Customers keep asking us to prove that every bearing went in properly. I want our own electric servo press actuator: a unit they bolt to their press frame, usually ram down, that pushes in bearings, bushes and pins while force and depth are recorded. I expect about 300 a year, and it should cost us no more than €6,000 to build.

The heaviest jobs take 25 kN. The ram needs at least 90 mm of travel at 35 mm/s or better, about five strokes a minute over two shifts, in workshops with grit and oil mist. The force reading should be good to 1% of full scale, and the tool mustn't twist more than a quarter of a degree. Nothing may drop when the power goes, even with a 15 kg tool on. If the software limits fail, the unit has to survive running into the end of its travel at full force. One slim tool comes with it, to reach 15 mm into a 6 mm hole, and I want that good for the full 25 kN too.

The frames exist already: a bore of 80 H7, 20 mm deep, and four M16 screws at 84 x 124 mm. Customers' own tools have a 20 mm spigot, 8 mm long, and four M6 screws on a 35 mm circle. Units stand side by side, so keep it within 130 mm wide, 300 mm tall and 800 mm long with the slim tool on and the ram back, not counting leads and whatever hangs on them. The lifting gear takes 50 kg. Our controller stands apart. Its drive runs 200 V three-phase motors up to 2 kW, and its force input reads 0 to 5 V.

## Design

## What 25 kN at the tool asks for

I rate the unit at 30 kN, a fifth above the heaviest job, and let the controller allow a 36 kN peak. At the brief's limits the ram delivers 25 kN × 35 mm/s = 875 W. With an estimated 94% in the gears and 90% in a ball screw, the motor must give 1.03 kW. A 1 kW motor just misses, so I take 1.5 kW at 3,000 rpm.

The other load cases are that peak into either end stop, and a 15 kg tool hanging from the ram with the power off.

## Getting a 12:1 drive into 130 mm

| Choice | Alternative | Why it loses |
|---|---|---|
| Motor beside the body | Motor in line | The unit is 604 mm long ahead of the drive. A 179 mm motor makes 783, leaving 17 mm for coupling and reduction |
| Two spur stages | One stage or a belt | A 120 mm wheel at 12:1 needs a 10 mm pinion on a 19 mm shaft. Halving the screw's lead only makes it 20 mm |
| Ball screw | Trapezoidal screw | At about 35% efficiency it needs 2.7 kW; the drive gives 2 |
| Ball screw | Roller screw | Dearer, and the ball screw's static rating of 120 kN is already four times the thrust. The cost aim decides |
| Ball spline | Plain bushes and key | A quarter degree at the ram's 25 mm radius is 0.11 mm of play, soon worn in at 4,800 strokes a day |

The train is 33 to 96 teeth, then 16 to 67: 12.2 to 1. With a 10 mm lead the ram runs at 41 mm/s, and 1,500 W × 0.94 × 0.90 / 41 mm/s = 31 kN. The larger wheel is 102.6 mm over its tips, in a case 114 wide.

A 37-tooth idler sits between motor pinion and first wheel. It leaves the ratio alone and puts the motor's axis 147 mm above the ram's. That leaves 51 mm between motor and tube for the leads, at the price of one more gear and two bearings.

## All the thrust through the gauges

A load cell at the tool would read the work directly, but its lead would flex on every stroke. I put the cell behind the screw's thrust bearings, where it stands still. It then also reads the drag of spline and wiper, which calibration has to cover.

The thrust runs from ram to nut, screw, bearings, bearing holder, cell, case base, tube and flange. Nothing may bypass the cell:

- The bearing holder hangs on the cell, 1 mm clear of the tube.
- The screw's tail bearing floats.
- Spur gears add no end thrust.

The cell's web is a 52/54 mm tube of 166 mm², so 30 kN gives 180 N/mm². Two gauges lie along the load and two across. Their bridge gives only millivolts, so a preamplifier in the lead raises them for the controller.

Two of the four thrust bearing rows take the push; each is rated for 40 kN. Eight M6 screws hold the base to the tube at 3.75 kN each. The tube carries about 9 N/mm² at its notched end; its 12 mm wall is there for the M6 threads.

## One bought part guides the ram and finds the frame

The 50 mm ball spline has a nut of 80 mm outside, the size of the frame's bore. I let it stand 15 mm out of the flange, so the part that guides the ram also centres the unit. The ram's front end has a 20 mm bore and four M6 on 35, so customers' tools fit once my adapter is off.

## When the limits fail, and when the power fails

Travel is 100 mm. Two proximity switches mark its ends, and polyurethane rings stop the ram 2 mm beyond. The front ring, 66/87 mm, sees 12 N/mm² at 30 kN; the rear one sees about 16, because the nut covers only half of it. I estimate that both rings squeeze by about a fifth. At the 36 kN peak they see 14 and 19 N/mm². The running motor's energy comes on top and must be worked out before the test, because after 4 mm of squeeze at the front the nut housing meets the spline nut.

A ball screw can run backwards, so the motor has a spring-applied brake. Tool and ram weigh about 22 kg: 220 N × 10 mm / (2π × 12.2) = 0.03 N m, against a brake of 1.3 N m.

## The slim tool is the weak link

The pin is 5.5 mm across and stands out 22. At 5 mm and 24 it would carry 1,270 N/mm² under 25 kN, and 0.2 mm off centre would add a third before the pin even bends, and more as it does. As a plain free rod of that length it would buckle at π² × 210,000 × 30.7 / (4 × 24²) = 28 kN, too near to allow more than 20 kN unless the work guides the tip. The thicker, shorter pin buckles at 27.6 × (5.5 / 5)⁴ × (24 / 22)² = 48 kN, a third above the 36 kN peak. At 25 kN its bending makes any offset 2.4 times as large, so with 0.25 mm of room round it in a 6 mm hole, the work must lie within 0.1 mm of centre. The pin then carries 1,050 × (1 + 8 × 0.1 × 2.4 / 5.5) = 1,420 N/mm², about half of what I estimate hard M2 can bear.

I therefore set the slim tool's limit at 25 kN. Only the controller's setting enforces that. A wrong entry could burst the hard pin in front of the operator, so a screen of 6 mm polycarbonate comes with the tool, with a clamp for the customer's frame.

## Grit out, grease in

The ram displaces 0.2 litres a stroke, so the tube must breathe. It does so through open-cell foam round the cell's cable outlet. The gear case is sealed separately, and its breather opens at 0.2 bar, below the shaft seal's 0.5.

## Pieces and processes at 300 a year

Nothing needs a casting die or an injection mould.

| Pieces | Material | Process and what it asks |
|---|---|---|
| Body tube | S355 | Turned and bored from both ends, then milled |
| Flange, case base, nut housing, bearing holder, clamp ring, spacer, tool adapter | C45 | Turned or milled; seats cut with the faces that locate them |
| Load cell | 17-4PH | Foot, bore and web turned in one chucking |
| Ram | Hardened spline shaft | Bought; only its ends are worked |
| Gears, countershaft | 16MnCr5 | Hobbed, case hardened, ground; reliefs at ground shoulders |
| Case cover, switch cover, outlet post, preamplifier box and chassis | 6061-T6 | Milled; corner radii to suit the cutters |
| Tool holder, end washers | 42CrMo4 | Turned |
| Pin; backing plug | M2; O1 | Turned, hardened, ground |
| Switch dog; switch plates | 11SMnPb30; 304 | Turned; laser cut |
| Outlet cap | Acetal | Milled |
| Stops; saddles; gasket | PU; NBR; foam | Cut from sheet |
| Cell jacket | Polyurethane | Poured in place |
| Preamplifier board | FR4 | Two layers, reflow soldered |

The cover's aluminium is decided by the lifting limit. Its 1.35 million mm³ would weigh 7 kg more in steel and take the unit from 45 to 52 kg.

Bought: motor with brake, screw and nut, spline, bearings, seal, switches, gauges, connectors, the slim tool's screen and standard hardware.

## Order of assembly

1. Bolt the holder to the cell; gauge, wire and pot it, fit its outlet and calibrate.
2. Join ram, nut housing and ball nut. Fit clamp ring, bearings and locknut to the screw, then the cell.
3. Bolt on the case base, slide the tube over, and fit spline nut and flange.
4. Mesh the screw wheel with the countershaft from the side and slide them in as a pair. Add the idler, grease and cover.
5. Fit motor, switches, leads and tooling; run in, proof load and calibrate again.

## Check against the brief

The test at 25 kN holds up the release of the slim tool, but not of the press with customers' own tools. The tool's screen clamps to the customer's frame, so the model below doesn't have it.

| Target | Verdict |
|---|---|
| 25 kN | Met by calculation, 31 kN at rated power; slim tool below |
| 90 mm; 35 mm/s | Met: 100 mm; 41 mm/s |
| Duty; grit and oil mist | Out and back takes 200 / 41 = 4.9 s of the 12 s a stroke has. Life of screw and thrust bearings still to be worked out from their dynamic ratings; the rest to be tested |
| Force to 1% | To be tested |
| Twist under 0.25° | To be tested |
| No drop with 15 kg | Met by calculation |
| End stop at full force | To be tested |
| Slim tool, 15 mm into a 6 mm hole | Met: 16 mm straight at 5.5 mm |
| Slim tool at 25 kN | To be tested, unguided and guided. By calculation the pin buckles at 48 kN; unguided work must lie within 0.1 mm of centre. Open: the buyer must say whether customers can hold that; if not, the tip needs a guide |
| Frame and customers' tools | Met: 80 mm pilot, 15 long in 20; M16 holes at 84 × 124; 20 mm bore, 10 deep for 8; four M6 on 35 |
| 130 × 300 × 800 mm | Met: 119 over a cable tie's lock, 268, 704 with the ram back |
| 50 kg | Not shown yet: I estimate 45 kg, which could reach 48; weigh the first before release |
| 200 V, up to 2 kW | Met: 1.5 kW |
| 0 to 5 V force signal | To be tested; set for 0.5 to 3.5 V |
| €6,000 | Not costed; parts and machining must be priced before release. Served by the ball screw, a standard motor and the lack of dies |

Other trade-offs: depth is read at the motor, so it includes the unit's own stretch, which has to be measured under load so that the controller can subtract it. The foam needs regular cleaning, and spline, screw and gears need grease about every 500 hours.

design.py (build123d, millimetres) builds the pieces and their assembly, and ends with product, the parts list, where each made piece names the folder of its shop programs. Its other words: bodies: what moves as one, the first standing still; joins: how the copies of a body hold; joints: a tree, each at 0 in the pose drawn; flexible: thin and springy; stops: copies that meet at the end of a range; couples: gears, screws, belts and cables; order: each copy with the way it comes from, and how far; show: about six seconds of the product at work; stands: false if it is held, hung or bolted down; mounted: what a wall, door or bench holds; in_place: wound, tied or threaded where it sits; yearly: how many are made in a year; spec: the ratings, loads, sizes and flows of such a product; aside: pushed off its place meanwhile; drives: what moves each axis; tools: tool points with their payload; unit: two parts of one bought reducer or screw; harnesses: wires and cables with their ends, holds and runs, cut to length; fills: oil, gas, sand, potting or vacuum in a vessel, not drawn. Part 1 of 4:

FILE: design.py
"""Electric servo press unit: 30 kN, 100 mm stroke, 1.5 kW motor beside the body.

Motor with brake > two stages of spur gears > ball screw > ram in a ball spline. The thrust returns through a load cell.
Pieces on the shafts have their own Z along the ram, X across and Y up, with Z = 0 at their rear face.
Names that end in _X are stations along the ram, from the drive case's front face.
"""
from collections import namedtuple
from math import acos, atan2, cos, degrees, hypot, pi, radians, sin, tan

from build123d import *


# ---------------------------------------------------------------- ratings and common sizes
THRUST, STROKE, OVERTRAVEL = 30000, 100, 2
MOTOR_WATTS, MOTOR_RPM = 1500, 3000
GEAR_EFFICIENCY, SCREW_EFFICIENCY, OVERLOAD = 0.94, 0.9, 1.2  # the controller limits the peak thrust
EDGE, SMALL_EDGE, FINE_EDGE, LEAD_IN = 0.5, 0.3, 0.2, 1  # broken edges
SLIP, TIGHT, END_FLOAT = 0.02, 0.012, 0.2  # play of a spigot, interference of a press fit, end play of a pair of bearings
PITCH = {2: 0.4, 2.5: 0.45, 3: 0.5, 4: 0.7, 5: 0.8, 6: 1, 8: 1.25}
FINE_PITCH = 1.5
CLEAR = {2: 2.4, 2.5: 2.9, 3: 3.4, 4: 4.5, 5: 5.5, 6: 6.6, 8: 9}
COUNTERBORE = {3: 6, 5: 9, 6: 11, 8: 14}
CAP_HEAD = {3: (5.5, 2.5), 4: (7, 3), 5: (8.5, 4), 6: (10, 5), 8: (13, 6)}  # ISO 4762: head, key
PAN_HEAD = {2: (4, 1.6), 2.5: (5, 2.1), 3: (5.6, 2.4), 4: (8, 3.1)}  # ISO 7045: head, height
LOCK_WASHER = {2.5: (2.6, 5.1, 0.6), 6: (6.1, 11.8, 1.6)}  # DIN 127: bore, outside, thickness
SINK = 7  # depth of the M6 counterbores
DOWEL_D, DOWEL_L, DOWEL_HOLE_L = 6, 16, 9
ROOT_R, KEYWAY_R, RELIEF_W, CENTRE_D = 2, 0.5, 1.5, 4  # roots of recesses and keyways, reliefs at ground shoulders, centre holes

# ---------------------------------------------------------------- body tube and front flange
TUBE_D, TUBE_L = 114, 430
TUBE_BORE, LIP_BORE, LIP_T, LIP_GAP = 90, 66, 6, 0.5  # the lip backs the front stop, clear of the spline nut
TUBE_CIRCLE, TUBE_TAP = 104, 14
FLANGE_W, FLANGE_H, FLANGE_T, FLANGE_CORNER = 114, 160, 20, 8
MOUNT_Y, MOUNT_Z, MOUNT_HOLE = 84, 124, 17  # four M16 to the press frame
AXIS_Z = FLANGE_H / 2
FLAT_ANGLE, FLAT_H, FLAT_FROM_X, FLAT_TO_X = -42, 52.5, 53, 366  # angles run from the top toward +y
SLOT_W, SLOT_FROM_X, SLOT_TO_X = 9, 114, 330  # the limit switches hang in it, and the ball nut is greased through it
NOTCH_ANGLE, NOTCH_W, NOTCH_L, NOTCH_R = -FLAT_ANGLE, 25, 41, 4
PORT_D, TUBE_PORT_H = 17, 47  # recesses of the grease nipples

# ---------------------------------------------------------------- ball spline, size 50
SPLINE_D, SPLINE_L, PILOT_L = 80, 125, 15
SPLINE_X = TUBE_L + FLANGE_T + PILOT_L - SPLINE_L
SPLINE_MID_X = SPLINE_X + SPLINE_L / 2
LIP_X = SPLINE_X - LIP_GAP - LIP_T
SPLINE_KEY = (14, 9, 50, 5.5, 3.8)  # DIN 6885: width, height, length, depth in shaft, in hub
SNAP_GROOVE, SNAP_D, SNAP_T, SNAP_GAP, SNAP_RECESS = 76.8, 86.6, 1.7, 5, 87  # a DIN 5417 ring, shut in between tube and flange, holds the nut both ways
WIPER_D, WIPER_T, WIPER_SUNK = 72, 4, 3
CLIP_T, CLIP_BORE, CLIP_GROOVE, CLIP_GAP = 1.5, 67, 75, 8
SPLINE_BORE, OIL_GROOVE_D, OIL_GROOVE_W, OIL_HOLE_D = 50.6, 78, 5, 4
BALL_D, GROOVE_DEPTH, GROOVE_SPREAD = 6, 1.8, 17.5
GROOVE_R = 0.52 * BALL_D
GROOVE_CRESTS = (180, 300, 60)
GROOVE_ANGLES = [crest + side * GROOVE_SPREAD for crest in GROOVE_CRESTS for side in (-1, 1)]

# ---------------------------------------------------------------- load cell and thrust bearings
CELL_X, CELL_FOOT_T, CELL_WEB_L, CELL_HEAD_T = -7, 16, 16, 8
CELL_TAP = 10  # the foot's threads are blind, so that the waist holds its gel
CELL_BORE, CELL_WEB_D, CELL_CIRCLE, CELL_FLAT_H, CELL_HEAD_FLAT_H = 52, 54, 72, 42, 41  # at 30 kN: 180 N/mm2 in the web, 0.78 mV/V from the bridge
CELL_L = CELL_FOOT_T + CELL_WEB_L + CELL_HEAD_T
GAUGE_W, GAUGE_L, GAUGE_T = 6, 8, 0.3  # the grid runs along a gauge's length
GAUGES = {"Strain gauge-1": 0, "Cross gauge-1": 90, "Strain gauge-2": 180, "Cross gauge-2": 270}  # the bridge's arms: along and across the load in turn
GAUGE_X = CELL_X + CELL_FOOT_T + CELL_WEB_L / 2
GEL_D, POTTING_D, BRIDGE_LEAD_D, POTTING_GATE = 74, 2 * CELL_HEAD_FLAT_H, 3, (8, 10)
THRUST_BORE, THRUST_D, THRUST_W, THRUST_ROWS = 25, 62, 15, 4  # two rows press and two pull; clamped face to face, the set has its own preload
THRUST_BALL_D, THRUST_BALLS, THRUST_SEAL_T = 8, 14, 1
HOLDER_D, HOLDER_CIRCLE, HOLDER_BORE, HOLDER_FLOOR_T, HOLDER_SPIGOT_L, HOLDER_SINK = 88, 75, 48, 3, 3, 8.5
HOLDER_X = CELL_X + CELL_L
THRUST_X = HOLDER_X + HOLDER_FLOOR_T
CLAMP_X, CLAMP_T, CLAMP_BORE, CLAMP_SINK, CLAMP_TAP = THRUST_X + THRUST_ROWS * THRUST_W, 10, 36, 6, 15
CLAMP_GAP = 1.5  # the rows may be 1 short in all, and the clamp ring still bears on them and not on the holder
HOLDER_L = CLAMP_X - CLAMP_GAP - HOLDER_X
SPACER_T, LOCKNUT_D, LOCKNUT_T, LOCKNUT_SLOT = 4, 38, 12, (4, 5)
REAR_STOP_BORE, REAR_STOP_D, REAR_STOP_T = 42, 80, 15  # both stops are polyurethane of 95 Shore A, with room to bulge; 30 kN squeezes them by a fifth
FRONT_STOP_BORE, FRONT_STOP_D, FRONT_STOP_T = 66, 87, 10
FRONT_STOP_X = LIP_X - FRONT_STOP_T

# ---------------------------------------------------------------- the load cell's cable outlet
POST_X, OUTLET_X, END_WALL_X, OUTLET_END_X, OUTLET_W = 0.5, 8, 28, 31, 22
POST_R, OUTLET_R, APRON_T = 1, 1.5, 2
POST_H, OUTLET_H = 57, 66
OUTLET_ROOM_W, OUTLET_ROOM_R, OUTLET_WALL = 10, 2.5, 1.5
CELL_CABLE_H, SLEEVE_D, SLEEVE_NECK_D, SLEEVE_L, SLEEVE_NIP = 61.2, 10, 6.5, 10, 0.4
SLEEVE_BEAD = (7.7, 1.5)
DRAIN_D, DRAIN_OFF, DRAIN_SUNK = 1.5, 3.3, 8  # the drain wire's way beside the cable in the bend relief
POST_SCREW_X, POST_SCREW_PITCH, POST_SINK, POST_TAP, OUTLET_TAP = 5, 11, 4, 7, 8.5
OUTLET_SCREW_X, OUTLET_SCREW_PITCH = 20, 16
WIRE_HOLE_X, WIRE_HOLE_D, WIRE_BUSH, BUSH_COLLAR, TERMINAL_X, TERMINAL = 12.5, 4.8, (4, 5), (5.8, 0.5), 18.5, (5, 8, 1)
GASKET_H, GASKET_T, GASKET_GAP, GASKET_NIP = TUBE_BORE / 2, 5, 2, 1  # at the bottom of the notch, 1 clear of the bearing holder; its webs are squeezed by a third
POST_NECK_L = GASKET_H + GASKET_T - CELL_FLAT_H

# ---------------------------------------------------------------- ball screw 32 x 10 with a DIN 69051 nut
SCREW_D, SCREW_LEAD, SCREW_END_X = 32, 10, 322
COLLAR_D, COLLAR_L, NECK_D, NECK_END_X = 34, 6, 23, 18  # the neck is plunge ground for the shaft seal
BEARING_SPACER = (THRUST_BORE + 0.1, COLLAR_D, SPACER_T, SMALL_EDGE)  # bore, outside, length, edge
NUT_X = CLAMP_X + CLAMP_T + REAR_STOP_T + OVERTRAVEL
NUT_D, NUT_L, NUT_FLANGE_D, NUT_FLANGE_T, NUT_FLATS, NUT_CIRCLE = 50, 90, 80, 14, 62, 65
NUT_SINK = 8.3  # the screws' heads lie under the face that meets the rear stop
TRACK_R, TRACK_PHASE, TRACK_X = 16.6, 45, CLAMP_X + COLLAR_L + SCREW_LEAD // 2  # the balls' helix, and where it starts
NUT_TURNS, NUT_BALLS, NUT_LAND, BALL_PLAY = 6, 16, 15, 0.05  # loaded turns, balls in each, plain length before them
NUT_PORT_D, NUT_OIL_HOLE, NUT_TURN = 9, 3, 22.5  # the flange's holes and flats lie turned from the oil hole
NUT_PORT_H, NUT_TAP, NUT_SEAT_L = 39, 17, NUT_L - NUT_FLANGE_T + 5  # the ram's screw heads lie ahead of the nut
HOUSING_X = NUT_X + NUT_FLANGE_T
HOUSING_WAIST_D, HOUSING_FLANGE_T, HOUSING_WEB_T, HOUSING_PILOT_L = 66, 24, 8, 8
HOUSING_HEAD_D, HOUSING_HEAD_L, HOUSING_NOSE_D = 88, 14, 60
HOUSING_L = NUT_SEAT_L + HOUSING_WEB_T + HOUSING_PILOT_L
HOUSING_STOP = FRONT_STOP_X - STROKE - OVERTRAVEL - HOUSING_X  # the head's face, which meets the front stop
DOG_X, DOG_D, DOG_H, DOG_THREAD_L, DOG_SEAT_H, DOG_TAP = 215.5, 8, 43.5, 8, 40, 9.5  # its seat is a flat, out of the switches' range
DOG_RELIEF, DOG_SLOT = (4.6, 2), (1.5, 1.2)
VENT_D, VENT_X = 4, HOUSING_X + NUT_SEAT_L - 3  # the hollow ram breathes here, not through the ball nut's wipers

# ---------------------------------------------------------------- ram and tooling
RAM_D, RAM_END_X = 50, 504
RAM_BORE, RAM_BORE_L, RAM_FLOOR_R, RAM_TAP = 34, 106, 1.5, 10
RAM_SPIGOT_D, RAM_SPIGOT_L = 49, HOUSING_PILOT_L + 1  # turned true to the bore
RAM_PIN_D, RAM_PIN_L, RAM_PIN_OUT = 5, 14, 6  # one dowel, too thick for the screws' holes, so that the housing seats one way only; the spigot enters first
RAM_PIN_AT, PIN_SLOT_W = (0, (RAM_BORE + RAM_SPIGOT_D) / 4), RAM_PIN_D + 2 * SLIP
RAM_X = HOUSING_X + HOUSING_L - HOUSING_PILOT_L
RAM_L = RAM_END_X - RAM_X
TOOL_BORE, TOOL_BORE_L, TOOL_SPIGOT_L, RAM_CIRCLE, TOOL_TAP = 20, 10, 8, 35, 14  # H7 bore and four M6
TOOL_D, ADAPTER_L, TOOL_HOLDER_L, TOOL_CIRCLE = 54, 30, 32, 40
BOSS_D, BOSS_L, BOSS_HOLE_AT, BOSS_HOLE = 24, 16, (-8.5, -2), (1.5, 3)
PIN_D, PIN_L, PIN_FLARE_L = 5.5, 22, 6
PIN_SHANK_D, PIN_SHANK_L, PIN_FLAT_H, PIN_FLAT_L, SET_SCREW_L = 8, 30, 3.5, 6, 8
BACKING_SUNK = TOOL_HOLDER_L + BOSS_L - PIN_SHANK_L  # how far the backing plug reaches into the holder
BACKING_L = TOOL_BORE_L + BACKING_SUNK
TOOL_HOLDER_X = RAM_END_X + ADAPTER_L
PIN_X = TOOL_HOLDER_X + TOOL_HOLDER_L + BOSS_L

# ---------------------------------------------------------------- drive case; heights are from the ram's axis
CASE_W, CASE_TOP, CASE_BOTTOM, CASE_R, CASE_L, BASE_T = 114, 188, 58, 12, 100, 26
CASE_PORT_X, CASE_PORT_SUNK = -40, 13
MOTOR_UP, MOTOR_RECESS, MOTOR_HOLE = 147, 6, 36
MOTOR_TAP, BASE_TAP, NIPPLE_TAP, BASE_HOLE = 10, 12, 8, 24
SEAL_D, SEAL_W, SEAL_NIP = 35, 7, 0.3  # the shaft seal on the screw's neck, in an H8 seat; its rubber is this much over at rim and lip
SEAL_WALL, SEAL_LIP_D, SEAL_SEAT_L = 1.5, 27, SEAL_W + LEAD_IN
COVER_L, COVER_BACK_T, COVER_SINK = CASE_L - BASE_T, 4, 14
COVER_SCREWS = [(side * (CASE_W / 2 - CASE_R), up) for side in (-1, 1) for up in (CASE_R - CASE_BOTTOM, CASE_TOP - CASE_R)]
COVER_DOWELS = [(-34, -51), (34, 181)]  # the cover has a hole for the lower and a slot for the upper
DOWEL_SLOT_L, DOWEL_SLOT_W = 8, DOWEL_D + SLIP
JACK_SCREWS, JACK_TAP = [(-50, -33), (50, 163)], 14  # an M6 screw beside each dowel jacks the cover off
BACK_PORT = (-28, 41)  # the second stage's nipple, over the screw wheel's teeth
FITTING_M, FITTING_PITCH, FITTING_L, FITTING_TAP = 10, 1, 8, 9.5  # the thread of breather and drain plug
FITTING_CORE = FITTING_M - FITTING_PITCH
BREATHER_PORT, BREATHER_RECESS = (28, 41), 20  # in the back, which is the top with the ram downward
BREATHER_HEX, BREATHER_CAP, BREATHER_BORE = (12, 5), (10, 11), 4
SUMP_AT, SUMP_HOLE = (10, -38), (10, 13)  # in the base, which is the floor with the ram downward; a cross hole leads to the underside
DRAIN_PLUG_X, DRAIN_PLUG_SUNK, DRAIN_WAY_L = -15, 4.5, 14
DRAIN_PLUG_HEAD, DRAIN_PLUG_KEY, SEALING_RING = (14, 3), 5, (10.2, 13.5, 1)  # DIN 908 and DIN 7603

# ---------------------------------------------------------------- reduction, 12.2 to 1
Gear = namedtuple("Gear", "module teeth shift width")
Bearing = namedtuple("Bearing", "bore inner outside width")
PINION, IDLER, WHEEL = Gear(1, 33, 0, 14), Gear(1, 37, 0, 16), Gear(1, 96, 0, 14)  # 310 N across the motor's shaft at rated torque
COUNTER_PINION, SCREW_WHEEL = Gear(1.5, 16, 0.3, 22), Gear(1.5, 67, -0.3, 20)  # 1060 N on the teeth at 30 kN
BACKLASH, PRESSURE_ANGLE = 0.06, 20
B6001, B6003, B6007 = Bearing(12, 17.1, 28, 8), Bearing(17, 22.8, 35, 10), Bearing(35, 43.6, 62, 14)
ABUTMENT, RING_RELIEF, JOURNAL_TIGHT = 4, 1, 0.01  # a shoulder's step in diameter at a bearing, the room behind an inner ring, and its k5 seat
MOTOR_KEY, WHEEL_KEY, SCREW_KEY = [(6, 6, length, 3.5, 2.8) for length in (25, 14, 36)]  # DIN 6885: 12, 73 and 80 N/mm2 on their flanks at 30 kN
IDLER_CENTRES, WHEEL_CENTRES, COUNTER_UP = [a.module * (a.teeth + b.teeth) / 2 for a, b in ((PINION, IDLER), (IDLER, WHEEL), (COUNTER_PINION, SCREW_WHEEL))]
IDLER_SWING = acos((IDLER_CENTRES ** 2 + (MOTOR_UP - COUNTER_UP) ** 2 - WHEEL_CENTRES ** 2) / (2 * IDLER_CENTRES * (MOTOR_UP - COUNTER_UP)))
SCREW_AT, COUNTER_AT, MOTOR_AT = (0, 0), (0, COUNTER_UP), (0, MOTOR_UP)
IDLER_AT = (IDLER_CENTRES * sin(IDLER_SWING), MOTOR_UP - IDLER_CENTRES * cos(IDLER_SWING))
FIRST_FLOOR_X, SECOND_FLOOR_X = -44, -69  # the floors of the two stages' rooms in the cover
WHEEL_ROOM_R, IDLER_ROOM_R, PINION_ROOM_R, COUNTER_ROOM_R, WASHER_ROOM = 53, 22, 20, 24, (32, 7)
GEAR_X, PINION_HUB_D, PINION_L = -42, 30, 38  # the rear face of the motor pinion and of the gear wheel's rim
HUB_D, HUB_L, WHEEL_TIGHT = 32, 4, 0.02  # the gear wheel is shrunk onto its seat
SHAFT_D, SHAFT_TAP, NECK_X, SCREW_WHEEL_L = 20, 16, -47, 40
TAIL_SEAT_L, TAIL_SHOULDER_D, TAIL_ROOM_D = 17, 41, 40
SCREW_WHEEL_X = NECK_X - SCREW_WHEEL_L
SHAFT_END_X = SCREW_WHEEL_X + EDGE
IDLER_X, COUNTER_X = FIRST_FLOOR_X - B6001.width, SECOND_FLOOR_X - B6003.width
IDLER_L, COUNTER_L = [B6001.width - BASE_T - x for x in (IDLER_X, COUNTER_X)]
WHEEL_SEAT = (GEAR_X - HUB_L - COUNTER_X, GEAR_X + WHEEL.width - COUNTER_X)  # from and to, on the countershaft
END_WASHER_D, END_WASHER_T = 28, 4
END_WASHER = (CLEAR[6], END_WASHER_D, END_WASHER_T, SMALL_EDGE)  # bore, outside, length, edge
RATIO = WHEEL.teeth / PINION.teeth * SCREW_WHEEL.teeth / COUNTER_PINION.teeth
RAM_SPEED = MOTOR_RPM / 60 / RATIO * SCREW_LEAD  # 41 mm/s
MOTOR_THRUST = 1000 * MOTOR_WATTS * GEAR_EFFICIENCY * SCREW_EFFICIENCY / RAM_SPEED  # 31 kN

# ---------------------------------------------------------------- motor, 80 frame
MOTOR_W, MOTOR_FLANGE_T, MOTOR_CORNERS_D, MOTOR_SPIGOT, MOTOR_CIRCLE = 78, 9, 101, (70, 3), 90
MOTOR_RIB_W, MOTOR_RIB_R, MOTOR_CORE_D, MOTOR_SEAM_X, MOTOR_BODY_L = 48, 1.5, 76, 144, 151
MOTOR_SEAM_W, MOTOR_GROOVE, MOTOR_GROOVES = 0.4, (2, 1), (11.5, 16, 20.5)  # the grooves' width and depth, and their places from the middle of a side
MOTOR_RING_D, MOTOR_RING_X, MOTOR_CAP_D, MOTOR_CAP_R, MOTOR_L = 68, 163, 59, 3, 179
CAP_SCREW_CIRCLE, CAP_SCREW_POCKET, MOTOR_BOLT_CIRCLE, MOTOR_BOLT_HEAD = 57, 7, 79, (7, 3)
MOTOR_SHAFT_D, MOTOR_SHAFT_L, MOTOR_SHAFT_IN, MOTOR_COLLAR_D, MOTOR_KEY_X = 19, 40, 20, 24, -22  # the frame's standard keyed shaft
POWER_OUTLET, RESOLVER_OUTLET = (131.5, 25, 32, 43, 8.3), (167, 23, 26, 34, 6.8)  # middle, length, width and height of the pad; size of the lead
HOOD, HOOD_R, HOOD_MOUTH, HOOD_CROWN, HOOD_SCREW_PITCH, HOOD_SCREW_HEAD = (21, 23, 10), 3, 7.5, (10.5, 10.5, 2), 16, (4.6, 2)  # the hood on each pad
PAD_DIMPLE, PAD_DIMPLE_IN = (3, 1), 2.5  # at the corners of the power pad
BLANK_OUTLET = [(23, 28, 41), (19, 22, 43)]  # length, width and height of the pad opposite the power outlet, and of its cover
LEAD_SUNK, LEAD_GRIP = 17, 3  # how far the sleeved leads reach into the hoods and the plug, and where they are gripped

# ---------------------------------------------------------------- limit switches under the long cover
STRIP_X, STRIP_L, STRIP_W, STRIP_H, STRIP_R = 87, 277, 26, 14.5, 1.5
STRIP_SCREWS_X, STRIP_SCREW_Y = (169, 357), 8
STRIP_WALL, STRIP_ROOM_W, STRIP_ROOM_R, STRIP_TAP = 1.5, 16, 4.5, 7
SWITCH, SWITCH_EYE, SWITCH_HOLES = (23, 8, 8), 4, [(-8, 0), (-14.5, 0)]  # sizes; nose and screws from its sensing spot, which the dog passes at 1 mm
SWITCH_SPOTS = (DOG_X - DOG_D / 2, DOG_X + STROKE + DOG_D / 2)  # the dog's edge reaches them at the ends of the stroke
SWITCH_PLATE, PLATE_SCREWS, PLATE_SLOT_L = (38, 15, 2), [(-10, -7.6), (10, -7.6)], 11
SADDLE_T, SADDLE_NIP, LEAD_SQUEEZE = 6, 0.8, 0.15  # rubber saddles in the cover: squeezed by the nip at top and bottom, and by that share round the leads
SADDLES = {"mouth": (STRIP_X + 4, -3.5, 6, 3.5), "between": (DOG_X + 25, -6, 3, 5)}  # station, place across, size and height of the leads

# ---------------------------------------------------------------- preamplifier, plugs, leads and ties
AMP_AT, AMP_W, AMP_L, AMP_R = (132, -77, 26), 27, 51, 2
AMP_END_T, AMP_WALL, AMP_ROOM_R, AMP_SCREW_PITCH, AMP_TOP_R, AMP_FOOT_R = 3, 2, 5.5, 18, 1.5, 1
AMP_MOUTH_R, AMP_MOUTH_L = 3.5, 1.5  # the corners of the box's mouth clear the tips of the socket's screws
CHASSIS_W, SPINE_W, SPINE_T, SPINE_R, BRIDGE_T, BRIDGE_HOLE, BOARD_PAD_L = 22.7, 11, 2.2, 3.5, 4, 9, 8.5
SOCKET_W, SOCKET_T, SOCKET_PITCH, SOCKET_D, SOCKET_L, SOCKET_TAIL_D = 25, 2, 18.3, 15, 10, 12
SOCKET_R, SOCKET_NECK_D, SOCKET_RIM_L, SOCKET_CUP, SOCKET_PINS = 3, 14, 5, (12, 8), 5
BAYONET_PINS, BAYONET_PIN, BAYONET_BACK = 3, (2, 1), 2.5  # number; size and height; from the mouth
CONTACT_D, CONTACT_CIRCLE, CONTACT_BACK = 1, 6, 2  # the pins of socket and inline connectors
BOARD, BOARD_R, BOARD_Z, BOARD_Y, BOARD_HOLES = (20, 36, 1.2), 1, (AMP_L - BRIDGE_T) / 2, 6.5, [(0, -14.5), (0, 14.5)]
PAD_PITCH, PAD_ROW = 3.6, 9.3  # wire pads: the bridge's above the board's middle, the socket's below it
TRIMMERS, TRIMMER_SCREW = {"zero": (-6.1, 14.2), "gain": (6, -2.4)}, (-1.2, -0.65)  # places on the board, and a trimmer's screw from its middle
TRIM_HOLE_D, TRIM_RECESS, BLANK_HEAD_D, BLANK_NECK_D, BLANK_BEAD = 4, (6.5, 0.8), 6, 4.4, (5, 1.2)  # the trimmers' holes and their flush plugs
GLAND_L, GLAND_THREAD, GLAND_THREAD_L = 14, (8, 1), 8  # its long thread also lines the hole in the chassis' bridge
GLAND_D, GLAND_NECK, GLAND_DOME_R, GLAND_AF, GLAND_HEX_T, GLAND_NUT_Z = 11, (9.5, 4), 2, 11.2, 2.8, 6
MOTOR_LEAD_D, POWER_CABLE_D, PAIR_D, CELL_CABLE_D, LIMIT_D = 10, 7.5, 2.5, 5.5, 3  # the sleeved motor lead as its ties squeeze it
PLUG_AT, PLUG_WAY, PLUG_L, PLUG_D, PLUG_NECK_D, PLUG_BORE = (123, -22, 147), (0.17, -0.89, 0.43), 45, 27, 20, 11.5
PLUG_BOOT, PLUG_NUT, PLUG_NOSE_D = [(13, 0), (15, 1), (15, 9), (PLUG_NECK_D, 14)], (30, 39, 42), 22  # outline; start of the nut, end of its flutes, its end
INSERT, CONTACT_L = (18, 32, 38), 6  # diameter, from, to; it has the pins, so the live half of the pair has the sockets
FLUTE_R, FLUTE_DEPTH, PLUG_FLUTES, INLINE_FLUTES = 0.9, 0.6, 18, 12
POWER_CONTACTS, SIGNAL_CONTACTS = (6, 4, 2), (13, 12, 1)  # circle, number, size
LEAD_AT, LEAD_WAY, LEAD_L = (146, -71, 96), (0.51, -0.58, -0.63), 133
INLINE_D, INLINE_L, SHELL_D, SHELL_L, DUST_CAP_L, DUST_CAP_GRIP = 17, 36, 12, 24, 22, 6
INLINE_BOOT, INLINE_WAIST_D, INLINE_GRIPS, INLINE_PINS = [(8, 0), (12, 6), (13, 14)], 14, [(14, 24), (27, 35)], 3
SHELL_COLLAR, SHELL_CUP, DUST_CAP_D, DUST_CAP_COLLAR, DUST_CAP_NIP = (14, 3, 7), (10, 7), 14, (16, 7, 15), 0.3
MARKER_L = 5  # the marker on each limit lead is a shrunk band without a tie
TIE_W, TIE_T, TIE_LOCK = 4.6, 1.2, (7, 5)
SLACK_TIE_Z, SLACK_TIE_W, SLACK_TIE_T, SLACK_TIE_LOCK = 23, 2.5, 1, 4.5  # the slack tie on the motor plug's neck
SLACK_TIE_BENDS = [(0, 0, PLUG_NECK_D / 2), (6, -18, 8), (29, -28, 2), (13, -21, 18)]  # middle and radius; its lock sits at the tightest
TUBE_TIE_X, TUBE_TIE_SKEW, TUBE_TIE_LOCK, MOTOR_TIE_X, MOTOR_LEAD_Y = 78, 7, -106, 116, -8
TUBE_TIE_CABLES = {"coil": (12.5, 2 * LIMIT_D), "motor": (26, MOTOR_LEAD_D), "cell": (35, CELL_CABLE_D)}  # angle, size

UP = (Align.CENTER, Align.CENTER, Align.MIN)
DOWN = (Align.CENTER, Align.CENTER, Align.MAX)


# ================================================================ patterns and features
def polar(r, angle):
    """A point across the axis, at an angle from the top."""
    return (r * sin(radians(angle)), r * cos(radians(angle)))


def bolt_circle(d, count, start=0):
    return [polar(d / 2, start + 360 * k / count) for k in range(count)]


def corners(across, up):
    return [(a * across / 2, b * up / 2) for a in (-1, 1) for b in (-1, 1)]


def in_ram_wall(angles, turned=0):
    return [polar((RAM_BORE + RAM_D) / 4, a + turned) for a in angles]


MOUNT_HOLES = corners(MOUNT_Y, MOUNT_Z)
FLANGE_SCREWS = bolt_circle(TUBE_CIRCLE, 12, 15)
BASE_SCREWS = bolt_circle(TUBE_CIRCLE, 8, NOTCH_ANGLE + 22.5)
CELL_SCREWS = bolt_circle(CELL_CIRCLE, 6, NOTCH_ANGLE + 30)
HOLDER_SCREWS = bolt_circle(HOLDER_CIRCLE, 6, NOTCH_ANGLE + 30)
CLAMP_SCREWS = bolt_circle(HOLDER_CIRCLE, 6, NOTCH_ANGLE)
NUT_SCREW_ANGLES = [NUT_TURN + side + a for side in (0, 180) for a in (-45, 0, 45)]
NUT_SCREWS = [polar(NUT_CIRCLE / 2, a) for a in NUT_SCREW_ANGLES]
RAM_SCREW_ANGLES = [a for a in range(0, 360, 30) if a % 180]
ADAPTER_SCREWS = bolt_circle(RAM_CIRCLE, 4)
TOOL_SCREWS = bolt_circle(TOOL_CIRCLE, 4, 45)
MOTOR_SCREWS = bolt_circle(MOTOR_CIRCLE, 4, 45)
SOCKET_SCREWS = corners(SOCKET_PITCH, SOCKET_PITCH)
BASE_SEATS = [(IDLER_AT, B6001), (COUNTER_AT, B6001)]  # place and bearing
COVER_SEATS = [(FIRST_FLOOR_X, IDLER_AT, B6001), (SECOND_FLOOR_X, COUNTER_AT, B6003)]  # station of the mouth, place and bearing


def front(z):
    """A face that looks along +Z."""
    return Plane.XY.offset(z)


def side(angle, height, z=0):
    """A face on the round of a piece: its normal points outward and its x along the axis."""
    return Plane((*polar(height, angle), z), x_dir=(0, 0, 1), z_dir=(*polar(1, angle), 0))


def on(plane, points=((0, 0),)):
    """Mouths of holes in a face."""
    return [plane.location * Pos(*p) for p in points]


def behind(z, points=((0, 0),)):
    """Mouths of holes in a face that looks along -Z."""
    return [Pos(*p, z) * Rot(180, 0, 0) for p in points]


def turn(*outline, mode=Mode.ADD):
    """Revolves an outline of (diameter, z) about Z."""
    with BuildSketch(Plane.XZ) as half:
        Polygon(*[(d / 2, z) for d, z in outline], align=None)
    revolve(half.sketch, Axis.Z, mode=mode)


def ring(bore, d, z0, z1, edge=0.0, mode=Mode.ADD):
    """A ring or disc with its outer edges broken."""
    outside = [(d - 2 * edge, z0), (d, z0 + edge), (d, z1 - edge), (d - 2 * edge, z1)] if edge else [(d, z0), (d, z1)]
    turn((bore, z0), *outside, (bore, z1), mode=mode)


def bore(mouths, d, depth, lead_in=0.0):
    """Flat-bottomed or through holes."""
    with Locations(*mouths):
        Cylinder(d / 2, depth, align=DOWN, mode=Mode.SUBTRACT)
        if lead_in:
            Cone(d / 2, d / 2 + lead_in, lead_in, align=DOWN, mode=Mode.SUBTRACT)


def drill(mouths, d, depth, edge=0.0):
    """Blind holes that end in the drill's point."""
    bore(mouths, d, depth, edge)
    with Locations(*[m * Pos(0, 0, -depth) for m in mouths]):
        Cone(0, d / 2, 0.3 * d, align=DOWN, mode=Mode.SUBTRACT)


def core_drill(m):
    return round(m - PITCH[m] + 0.01, 1)


def tap(mouths, m, depth):
    """Blind threads, drilled three pitches deeper."""
    drill(mouths, core_drill(m), depth + 3 * PITCH[m])
    bore(mouths, m, depth)


def fitting_port(mouths, depth):
    """A fine thread at the mouth of a drilled way."""
    drill(mouths, FITTING_CORE, depth)
    bore(mouths, FITTING_M, FITTING_TAP)


def ream(mouths, d, depth):
    """Blind dowel holes, drilled a little deeper than they are reamed."""
    drill(mouths, round(d) - 0.2, depth + 1)
    bore(mouths, d, depth)


def counterbore(mouths, m, sink, depth, edge=0.0):
    bore(mouths, CLEAR[m], depth)
    bore(mouths, COUNTERBORE[m], sink, edge)


def relief(d, shoulder, way):
    """The wheel's half-round run-out on a ground seat, which lies on that side of its shoulder."""
    with Locations((0, 0, shoulder + way * RELIEF_W / 2)):
        Torus(d / 2, RELIEF_W / 2, mode=Mode.SUBTRACT)


def round_root(piece, d, z):
    """Blends a hub into the face at z."""
    fillet([e for e in piece.edges().filter_by(GeomType.CIRCLE) if abs(e.radius - d / 2) + abs(e.arc_center.Z - z) < 1e-3], ROOT_R)


def bearing_seat(mouths, size, play=0.0):
    """A blind seat whose floor touches only the outer ring."""
    bore(mouths, size.outside, size.width + play, EDGE)
    bore(mouths, size.outside - ABUTMENT, size.width + RING_RELIEF)


def journal(size, shoulder, end):
    """A shaft's ground end, tight in its bearing."""
    way = 1 if end > shoulder else -1
    ring(0, size.bore + JOURNAL_TIGHT, *sorted((shoulder - way * EDGE, end)), EDGE)
    relief(size.bore + JOURNAL_TIGHT, shoulder, way)


def centre_hole(mouths, d=CENTRE_D):
    with Locations(*mouths):
        Cone(0, d / 2, d / 2 / tan(radians(30)), align=DOWN, mode=Mode.SUBTRACT)


def key_seat(d, z, key):
    """A round-ended seat in the top of a shaft."""
    with BuildSketch(side(0, d / 2 - key[3], z)) as seat:
        SlotOverall(key[2], key[0])
    extrude(seat.sketch, key[1], mode=Mode.SUBTRACT)


def keyway(d, length, key, way=1):
    reach = d / 2 + key[4]
    with BuildSketch() as section, Locations((0, way * reach / 2)):
        RectangleRounded(key[0], reach, KEYWAY_R)
    extrude(section.sketch, length, mode=Mode.SUBTRACT)


def keyed_bore(d, length, key):
    bore(behind(0), d, length, EDGE)
    bore(on(front(length)), d, length, EDGE)
    keyway(d, length, key)


def tangents(circles):
    """The straight spans of a band laid anticlockwise round (x, y, r)."""
    spans = []
    for (x0, y0, r0), (x1, y1, r1) in zip(circles, circles[1:] + circles[:1]):
        a = atan2(y1 - y0, x1 - x0) - acos((r0 - r1) / hypot(x1 - x0, y1 - y0))
        spans.append(((x0 + r0 * cos(a), y0 + r0 * sin(a)), (x1 + r1 * cos(a), y1 + r1 * sin(a)), a))
    return spans


def wraps(circles):
    """The angle through which that band turns on each circle."""
    spans = tangents(circles)
    return [(spans[k][2] - spans[k - 1][2]) % (2 * pi) for k in range(len(circles))]


def band(circles, grow=0.0):
    """The face inside that band."""
    circles = [(x, y, r + grow) for x, y, r in circles]
    spans, edges = tangents(circles), []
    for k, ((x, y, r), wrap) in enumerate(zip(circles, wraps(circles))):
        middle = spans[k - 1][2] + wrap / 2
        edges.append(Edge.make_three_point_arc(spans[k - 1][1], (x + r * cos(middle), y + r * sin(middle)), spans[k][0]))
        edges.append(Edge.make_line(*spans[k][:2]))
    return Face(Wire(edges))


def tip_diameter(gear):
    return gear.module * (gear.teeth + 2 + 2 * gear.shift)


def gear_face(gear):
    """An involute spur gear with a tooth on +X."""
    module, teeth, shift, _ = gear
    alpha, pitch_r = radians(PRESSURE_ANGLE), module * teeth / 2
    base_r, root_r, tip_r = pitch_r * cos(alpha), pitch_r + module * (shift - 1.25), tip_diameter(gear) / 2
    thickness = module * (pi / 2 + 2 * shift * tan(alpha)) - BACKLASH

    def half_angle(r):
        a = acos(min(base_r / r, 1))
        return thickness / (2 * pitch_r) + tan(alpha) - alpha - tan(a) + a

    foot_r = root_r + 0.3 * module
    flank = [(root_r, half_angle(foot_r) + 0.2 * module / root_r)] + [(r, half_angle(r)) for r in (foot_r + (tip_r - foot_r) * k / 5 for k in range(6))]
    edges, step = [], 2 * pi / teeth
    for k in range(teeth):
        at = lambda r, a: Vector(r * cos(k * step + a), r * sin(k * step + a))
        rising, falling = [at(r, -a) for r, a in flank], [at(r, a) for r, a in reversed(flank)]
        edges += [Edge.make_spline(rising), Edge.make_three_point_arc(rising[-1], at(tip_r, 0), falling[0]),
                  Edge.make_spline(falling), Edge.make_three_point_arc(falling[-1], at(root_r, step / 2), at(root_r, step - flank[0][1]))]
    return Face(Wire(edges))


def toothed(gear, z):
    """A gear's body from its rear face at z."""
    extrude(gear_face(gear).moved(Pos(0, 0, z)), gear.width, dir=(0, 0, 1))


def in_mesh(gear, at, mate, mate_at, mate_phase=0.0):
    """The angle at which a gear's teeth stand in its mate's gaps."""
    line, pitch = degrees(atan2(at[1] - mate_at[1], at[0] - mate_at[0])), 360 / gear.teeth
    return (line + 180 + pitch / 2 + (line - mate_phase) * mate.teeth / gear.teeth) % pitch


COUNTER_PHASE = in_mesh(COUNTER_PINION, COUNTER_AT, SCREW_WHEEL, SCREW_AT)
IDLER_PHASE = in_mesh(IDLER, IDLER_AT, WHEEL, COUNTER_AT, COUNTER_PHASE)
PINION_PHASE = in_mesh(PINION, MOTOR_AT, IDLER, IDLER_AT, IDLER_PHASE)


# ================================================================ body
def make_body_tube():
    with BuildPart() as tube:
        ring(LIP_BORE, TUBE_D, 0, TUBE_L, EDGE)
        bore(behind(0), TUBE_BORE, LIP_X, LEAD_IN)
        bore(on(front(TUBE_L)), SPLINE_D, TUBE_L - LIP_X - LIP_T, LEAD_IN)
        keyway(SPLINE_D, TUBE_L, SPLINE_KEY, -1)
        flat = side(FLAT_ANGLE, FLAT_H)
        with BuildSketch(flat), Locations((FLAT_FROM_X, 0)):
            Rectangle(FLAT_TO_X - FLAT_FROM_X, TUBE_D, align=(Align.MIN, Align.CENTER))
        extrude(amount=TUBE_D / 2, mode=Mode.SUBTRACT)
        with BuildSketch(flat), Locations(((SLOT_FROM_X + SLOT_TO_X) / 2, 0)):
            SlotOverall(SLOT_TO_X - SLOT_FROM_X, SLOT_W)
        extrude(amount=-FLAT_H, mode=Mode.SUBTRACT)
        with BuildSketch(side(NOTCH_ANGLE, 0)):
            RectangleRounded(2 * NOTCH_L, NOTCH_W, NOTCH_R)
        extrude(amount=TUBE_D, mode=Mode.SUBTRACT)
        port = on(side(0, TUBE_D / 2, SPLINE_MID_X))
        bore(port, PORT_D, TUBE_D / 2 - TUBE_PORT_H)
        bore(port, 6, TUBE_D / 2)
        tap(on(front(TUBE_L), FLANGE_SCREWS) + behind(0, BASE_SCREWS), 6, TUBE_TAP)
        bore(on(flat, [(STRIP_SCREWS_X[0], STRIP_SCREW_Y)]), 4, FLAT_H)
        tap(on(flat, [(STRIP_SCREWS_X[1], STRIP_SCREW_Y)]), 4, STRIP_TAP)
        bore(on(flat, [(spot + x, y) for spot in SWITCH_SPOTS for x, y in PLATE_SCREWS]), 3, FLAT_H)
    return tube.part


def flange_outline():
    with BuildSketch(mode=Mode.PRIVATE) as plate:
        Rectangle(FLANGE_W, FLANGE_H)
        chamfer(plate.vertices(), FLANGE_CORNER)
    return plate.sketch


def make_front_flange():
    with BuildPart() as flange:
        extrude(flange_outline(), FLANGE_T)
        chamfer(flange.edges().filter_by(Plane.XY), EDGE)
        bore(behind(0), SNAP_RECESS, SNAP_T)
        bore(on(front(FLANGE_T)) + behind(SNAP_T), SPLINE_D, FLANGE_T, EDGE)
        bore(on(front(FLANGE_T), MOUNT_HOLES) + behind(0, MOUNT_HOLES), MOUNT_HOLE, FLANGE_T, EDGE)
        counterbore(on(front(FLANGE_T), FLANGE_SCREWS), 6, SINK, FLANGE_T, SMALL_EDGE)
    return flange.part


def ball_rows(r):
    """The middles of circles that touch the bottoms of the ram's grooves."""
    return [polar(RAM_D / 2 - GROOVE_DEPTH + r, a) for a in GROOVE_ANGLES]


def spline_section(d):
    with BuildSketch(mode=Mode.PRIVATE) as section:
        Circle(d / 2)
        with Locations(*ball_rows(GROOVE_R)):
            Circle(GROOVE_R, mode=Mode.SUBTRACT)
    return section.sketch


def make_spline_nut():
    """Bought. Its nose is the unit's pilot. Each row of balls is drawn as one rib"""
    seat = SPLINE_L - WIPER_SUNK - WIPER_T
    with BuildPart() as nut:
        ring(SPLINE_BORE, SPLINE_D - SLIP, 0, SPLINE_L, LEAD_IN)
        bore(on(front(SPLINE_L)), WIPER_D, SPLINE_L - seat, EDGE)
        ring(0, CLIP_GROOVE, seat + WIPER_T, seat + WIPER_T + CLIP_T, mode=Mode.SUBTRACT)
        ring(SNAP_GROOVE, SPLINE_D, TUBE_L - SPLINE_X, TUBE_L - SPLINE_X + SNAP_T, mode=Mode.SUBTRACT)
        with BuildSketch(front(PILOT_L)), Locations(*ball_rows(BALL_D / 2)):
            Circle(BALL_D / 2 - SLIP)
        extrude(amount=SPLINE_L - 2 * PILOT_L)
        ring(OIL_GROOVE_D, SPLINE_D, (SPLINE_L - OIL_GROOVE_W) / 2, (SPLINE_L + OIL_GROOVE_W) / 2, mode=Mode.SUBTRACT)
        bore(on(side(0, SPLINE_D / 2, SPLINE_L / 2)), OIL_HOLE_D, SPLINE_D / 2)
        with BuildSketch(side(180, SPLINE_D / 2, SPLINE_L / 2)):
            SlotOverall(SPLINE_KEY[2], SPLINE_KEY[0])
        extrude(amount=-SPLINE_KEY[3], mode=Mode.SUBTRACT)
    return nut.part


def make_wiper():
    with BuildPart() as wiper:
        with BuildSketch():
            Circle(WIPER_D / 2)
            add(spline_section(RAM_D), mode=Mode.SUBTRACT)
        extrude(amount=WIPER_T)
    return wiper.part


def make_wiper_clip():
    with BuildPart() as clip:
        ring(CLIP_BORE, CLIP_GROOVE, 0, CLIP_T)
        Box(CLIP_GAP, CLIP_GROOVE, CLIP_T, align=(Align.CENTER, Align.MAX, Align.MIN), mode=Mode.SUBTRACT)
    return clip.part


def make_snap_ring():
    with BuildPart() as snap:
        ring(SNAP_GROOVE, SNAP_D, 0, SNAP_T)
        Box(SNAP_GAP, SNAP_D, SNAP_T, align=(Align.CENTER, Align.MIN, Align.MIN), mode=Mode.SUBTRACT)
    return snap.part


def plain_ring(hole, d, length, edge=0.0):
    with BuildPart() as piece:
        ring(hole, d, 0, length, edge)
    return piece.part


def make_front_stop_ring():
    return plain_ring(FRONT_STOP_BORE, FRONT_STOP_D, FRONT_STOP_T)


def make_rear_stop_ring():
    """Notched for the clamp ring's screws"""
    with BuildPart() as stop:
        ring(REAR_STOP_BORE, REAR_STOP_D, 0, REAR_STOP_T)
        bore(behind(0, CLAMP_SCREWS), COUNTERBORE[6], REAR_STOP_T)
    return stop.part


# ================================================================ ram and tooling
def make_ram():
    """Cut from the hardened, form-ground shaft that comes matched to the spline nut, and bored at the rear for the screw."""
    with BuildPart() as ram:
        ring(0, RAM_D - SLIP, RAM_SPIGOT_L, RAM_L, EDGE)
        ring(0, RAM_SPIGOT_D - SLIP, 0, RAM_SPIGOT_L + LEAD_IN, EDGE)
        bore(behind(0), RAM_BORE, RAM_BORE_L, EDGE)
        fillet(ram.edges().filter_by(GeomType.CIRCLE).filter_by_position(Axis.Z, RAM_BORE_L - 1, RAM_BORE_L + 1), RAM_FLOOR_R)
        with BuildSketch(), Locations(*ball_rows(GROOVE_R)):
            Circle(GROOVE_R)
        extrude(amount=RAM_L, mode=Mode.SUBTRACT)
        tap(behind(0, in_ram_wall(RAM_SCREW_ANGLES)), 4, RAM_TAP)
        ream(behind(0, [RAM_PIN_AT]), RAM_PIN_D - TIGHT, DOWEL_HOLE_L)
        bore(on(front(RAM_L)), TOOL_BORE, TOOL_BORE_L, EDGE)
        tap(on(front(RAM_L), ADAPTER_SCREWS), 6, TOOL_TAP)
    return ram.part


def pin_slot():
    """Radial, and open to the web's bore: its flanks index the ram's dowel, and the spigot alone centres the ram."""
    web = front(HOUSING_L - HOUSING_PILOT_L)
    with BuildSketch(web, mode=Mode.PRIVATE) as slot:
        SlotCenterPoint(polar(RAM_BORE / 2 + LEAD_IN, -FLAT_ANGLE), in_ram_wall([-FLAT_ANGLE])[0], PIN_SLOT_W)
    return slot.sketch


def make_nut_housing():
    """Holds the ball nut. Its web pushes the ram; ten screws at 4 N m pull it back, and their friction holds 110 N m against the screw's 64 at peak"""
    web, dog = HOUSING_L - HOUSING_PILOT_L, DOG_X - HOUSING_X
    with BuildPart() as housing:
        ring(RAM_BORE, NUT_FLANGE_D, 0, HOUSING_FLANGE_T, EDGE)
        ring(RAM_BORE, HOUSING_WAIST_D, HOUSING_FLANGE_T, HOUSING_STOP - HOUSING_HEAD_L)
        ring(RAM_BORE, HOUSING_HEAD_D, HOUSING_STOP - HOUSING_HEAD_L, HOUSING_STOP, EDGE)
        ring(RAM_BORE, HOUSING_NOSE_D, NUT_SEAT_L, HOUSING_L, EDGE)
        fillet([e for e in housing.edges().filter_by(GeomType.CIRCLE) if abs(e.radius - HOUSING_WAIST_D / 2) < 1e-3], ROOT_R)
        bore(behind(0), NUT_D, NUT_SEAT_L, LEAD_IN)
        bore(on(front(HOUSING_L)), RAM_SPIGOT_D, HOUSING_PILOT_L, EDGE)
        tap(behind(0, NUT_SCREWS), 8, NUT_TAP)
        bore(on(front(web), in_ram_wall(RAM_SCREW_ANGLES, -FLAT_ANGLE)), CLEAR[4], HOUSING_WEB_T)
        extrude(pin_slot(), -HOUSING_WEB_T, mode=Mode.SUBTRACT)
        with Locations(side(0, DOG_SEAT_H, dog)):
            Box(2 * HOUSING_HEAD_L, HOUSING_HEAD_D, HOUSING_HEAD_L, align=UP, mode=Mode.SUBTRACT)
        tap(on(side(0, DOG_SEAT_H, dog)), 6, DOG_TAP)
        bore(on(side(180, HOUSING_HEAD_D / 2, VENT_X - HOUSING_X)), VENT_D, HOUSING_HEAD_D / 2)
    return housing.part


def make_switch_dog():
    """The switches' target"""
    height, (root_d, relief) = DOG_H - DOG_SEAT_H, DOG_RELIEF
    with BuildPart() as dog:
        turn((0, -DOG_THREAD_L), (root_d, -DOG_THREAD_L), (6, (6 - root_d) / 2 - DOG_THREAD_L), (6, -relief), (root_d, -relief), (root_d, 0), (0, 0))
        ring(0, DOG_D, 0, height, SMALL_EDGE)
        with Locations((0, 0, height)):
            Box(DOG_D, *DOG_SLOT, align=DOWN, mode=Mode.SUBTRACT)
    return dog.part

def make_tool_adapter():
    with BuildPart() as adapter:
        ring(0, TOOL_D, 0, ADAPTER_L, EDGE)
        ring(0, TOOL_BORE - SLIP, -TOOL_SPIGOT_L, LEAD_IN, LEAD_IN)
        bore(on(front(ADAPTER_L)), TOOL_BORE, TOOL_BORE_L, EDGE)
        counterbore(on(front(ADAPTER_L), ADAPTER_SCREWS), 6, SINK, ADAPTER_L)
        tap(on(front(ADAPTER_L), TOOL_SCREWS), 6, TOOL_TAP)
    return adapter.part


def make_tool_holder():
    nose = TOOL_HOLDER_L + BOSS_L
    with BuildPart() as holder:
        ring(0, TOOL_D, 0, TOOL_HOLDER_L, EDGE)
        ring(0, BOSS_D, 0, nose, LEAD_IN)
        bore(behind(0), TOOL_BORE, BACKING_SUNK + END_FLOAT, EDGE)
        bore(on(front(TOOL_HOLDER_L), TOOL_SCREWS), CLEAR[6], TOOL_HOLDER_L)
        bore(on(front(nose)), PIN_SHANK_D, PIN_SHANK_L, EDGE)
        drill(on(front(nose), [BOSS_HOLE_AT]), *BOSS_HOLE)
        bore(on(side(180, BOSS_D / 2, nose - BOSS_L / 2)), 4, BOSS_D / 2)  # set screw
    return holder.part


def make_backing_plug():
    """Hardened. It spreads the pin's thrust over the floor of the adapter's bore, and centres the holder"""
    return plain_ring(0, TOOL_BORE - SLIP, BACKING_L, LEAD_IN)


def make_press_pin():
    """The user's tool. The controller's force limit for it is set to 25 kN; work that doesn't guide its tip must lie within 0.1 of centre."""
    shank_r, r = (PIN_SHANK_D - SLIP) / 2, PIN_D / 2
    with BuildPart() as pin:
        with BuildSketch(Plane.XZ):
            with BuildLine():
                Polyline((shank_r, 0), (shank_r, EDGE - PIN_SHANK_L), (shank_r - EDGE, -PIN_SHANK_L), (0, -PIN_SHANK_L), (0, PIN_L), (r - SMALL_EDGE, PIN_L), (r, PIN_L - SMALL_EDGE), (r, PIN_FLARE_L))
                TangentArc((r, PIN_FLARE_L), (shank_r, 0), tangent=(0, -1))
            make_face()
        revolve(axis=Axis.Z)
        with Locations(side(180, PIN_FLAT_H, -BOSS_L / 2)):  # flat for the set screw
            Box(PIN_FLAT_L, PIN_SHANK_D, PIN_SHANK_D, align=UP, mode=Mode.SUBTRACT)
    return pin.part


# ================================================================ screw, bearings and load cell
def make_ball_screw():
    """Bought with its end machined; its origin is at station 0."""
    start, seat = CLAMP_X + COLLAR_L, SHAFT_D + TIGHT
    with BuildPart() as screw:
        turn((0, SHAFT_END_X), (seat - 2 * EDGE, SHAFT_END_X), (seat, SHAFT_END_X + EDGE), (seat, NECK_X), (NECK_D - 2 * SMALL_EDGE, NECK_X), (NECK_D, NECK_X + LEAD_IN),
             (NECK_D, NECK_END_X - LEAD_IN), (THRUST_BORE, NECK_END_X), (THRUST_BORE, CLAMP_X), (COLLAR_D, CLAMP_X), (COLLAR_D, start), (SCREW_D, start),
             (SCREW_D, SCREW_END_X - LEAD_IN), (SCREW_D - 2 * LEAD_IN, SCREW_END_X), (0, SCREW_END_X))
        key_seat(SHAFT_D, NECK_X - SCREW_WHEEL_L / 2, SCREW_KEY)
        tap(behind(SHAFT_END_X), 6, SHAFT_TAP)
        with BuildSketch(Plane.XZ, mode=Mode.PRIVATE) as ball, Locations((TRACK_R, 0)):
            Circle(BALL_D / 2)
        groove = Solid.sweep(ball.sketch.face(), Edge.make_helix(SCREW_LEAD, SCREW_LEAD, TRACK_R), is_frenet=True).rotate(Axis.Z, TRACK_PHASE)
        for z in range(TRACK_X, SCREW_END_X + BALL_D // 2, SCREW_LEAD):  # it runs out at the free end
            add(groove.moved(Pos(0, 0, z)), mode=Mode.SUBTRACT, clean=False)
    return screw.part


def nut_balls():
    """The balls' places in the nut, on the screw's track."""
    for k in range(NUT_TURNS * NUT_BALLS):
        z = NUT_LAND + SCREW_LEAD * k / NUT_BALLS
        yield Rot(0, 0, TRACK_PHASE + FLAT_ANGLE + 360 * (NUT_X + z - TRACK_X) / SCREW_LEAD) * Pos(TRACK_R, 0, z)


def make_ball_nut():
    """Bought on its screw, which it never leaves. Its loaded balls are drawn as one with it, without their returns"""
    with BuildPart() as nut:
        with BuildSketch():
            Circle(NUT_FLANGE_D / 2)
            Rectangle(NUT_FLATS, 2 * NUT_FLANGE_D, rotation=-NUT_TURN, mode=Mode.INTERSECT)
        extrude(amount=NUT_FLANGE_T)
        ring(0, NUT_D - SLIP, 0, NUT_L, LEAD_IN)
        bore(behind(0), SCREW_D + 0.1, NUT_L)
        bore(behind(0, NUT_SCREWS), CLEAR[8], NUT_FLANGE_T)
        with BuildSketch(), Locations(*[Location(polar(NUT_FLANGE_D / 2, a), 90 - a) for a in NUT_SCREW_ANGLES]):
            SlotCenterToCenter(NUT_FLANGE_D - NUT_CIRCLE, COUNTERBORE[8])
        extrude(amount=NUT_SINK, mode=Mode.SUBTRACT)
        port = on(side(0, NUT_FLANGE_D / 2, NUT_FLANGE_T / 2))
        bore(port, NUT_PORT_D, NUT_FLANGE_D / 2 - NUT_PORT_H)
        bore(port, 6, NUT_FLANGE_D / 2 - NUT_PORT_H + NIPPLE_TAP)
        bore(port, NUT_OIL_HOLE, NUT_FLANGE_D / 2)
        with Locations(*nut_balls()):
            Sphere(BALL_D / 2 - BALL_PLAY)
    return nut.part


def make_thrust_inner_ring():
    """With its row of balls and their cage."""
    track = (THRUST_BORE + THRUST_D) / 2
    with BuildPart() as inner:
        ring(THRUST_BORE, track - THRUST_BALL_D / 2, 0, THRUST_W)
        ring(track - 1, track + 1, 2, THRUST_W - 2)
        with Locations((0, 0, THRUST_W / 2)), PolarLocations(track / 2, THRUST_BALLS, 90):
            Sphere(THRUST_BALL_D / 2 - SLIP, rotation=(0, 0, 90))
    return inner.part


def make_thrust_outer_ring():
    """With a seal at each face, whose lip runs on the inner ring."""
    track = (THRUST_BORE + THRUST_D) / 2
    with BuildPart() as outer:
        ring(track + THRUST_BALL_D / 2, THRUST_D, 0, THRUST_W, EDGE)
        with Locations((0, 0, THRUST_W / 2)):
            Torus(track / 2, THRUST_BALL_D / 2, mode=Mode.SUBTRACT)
        for z in (EDGE, THRUST_W - EDGE - THRUST_SEAL_T):
            ring(track - THRUST_BALL_D / 2 + 0.1, track + THRUST_BALL_D, z, z + THRUST_SEAL_T)
    return outer.part


def make_bearing_spacer():
    return plain_ring(*BEARING_SPACER)


def make_locknut():
    with BuildPart() as nut:
        ring(THRUST_BORE, LOCKNUT_D, 0, LOCKNUT_T, LEAD_IN)
        with PolarLocations(LOCKNUT_D / 2, 4):
            Box(*LOCKNUT_SLOT, LOCKNUT_T, align=UP, mode=Mode.SUBTRACT)
    return nut.part
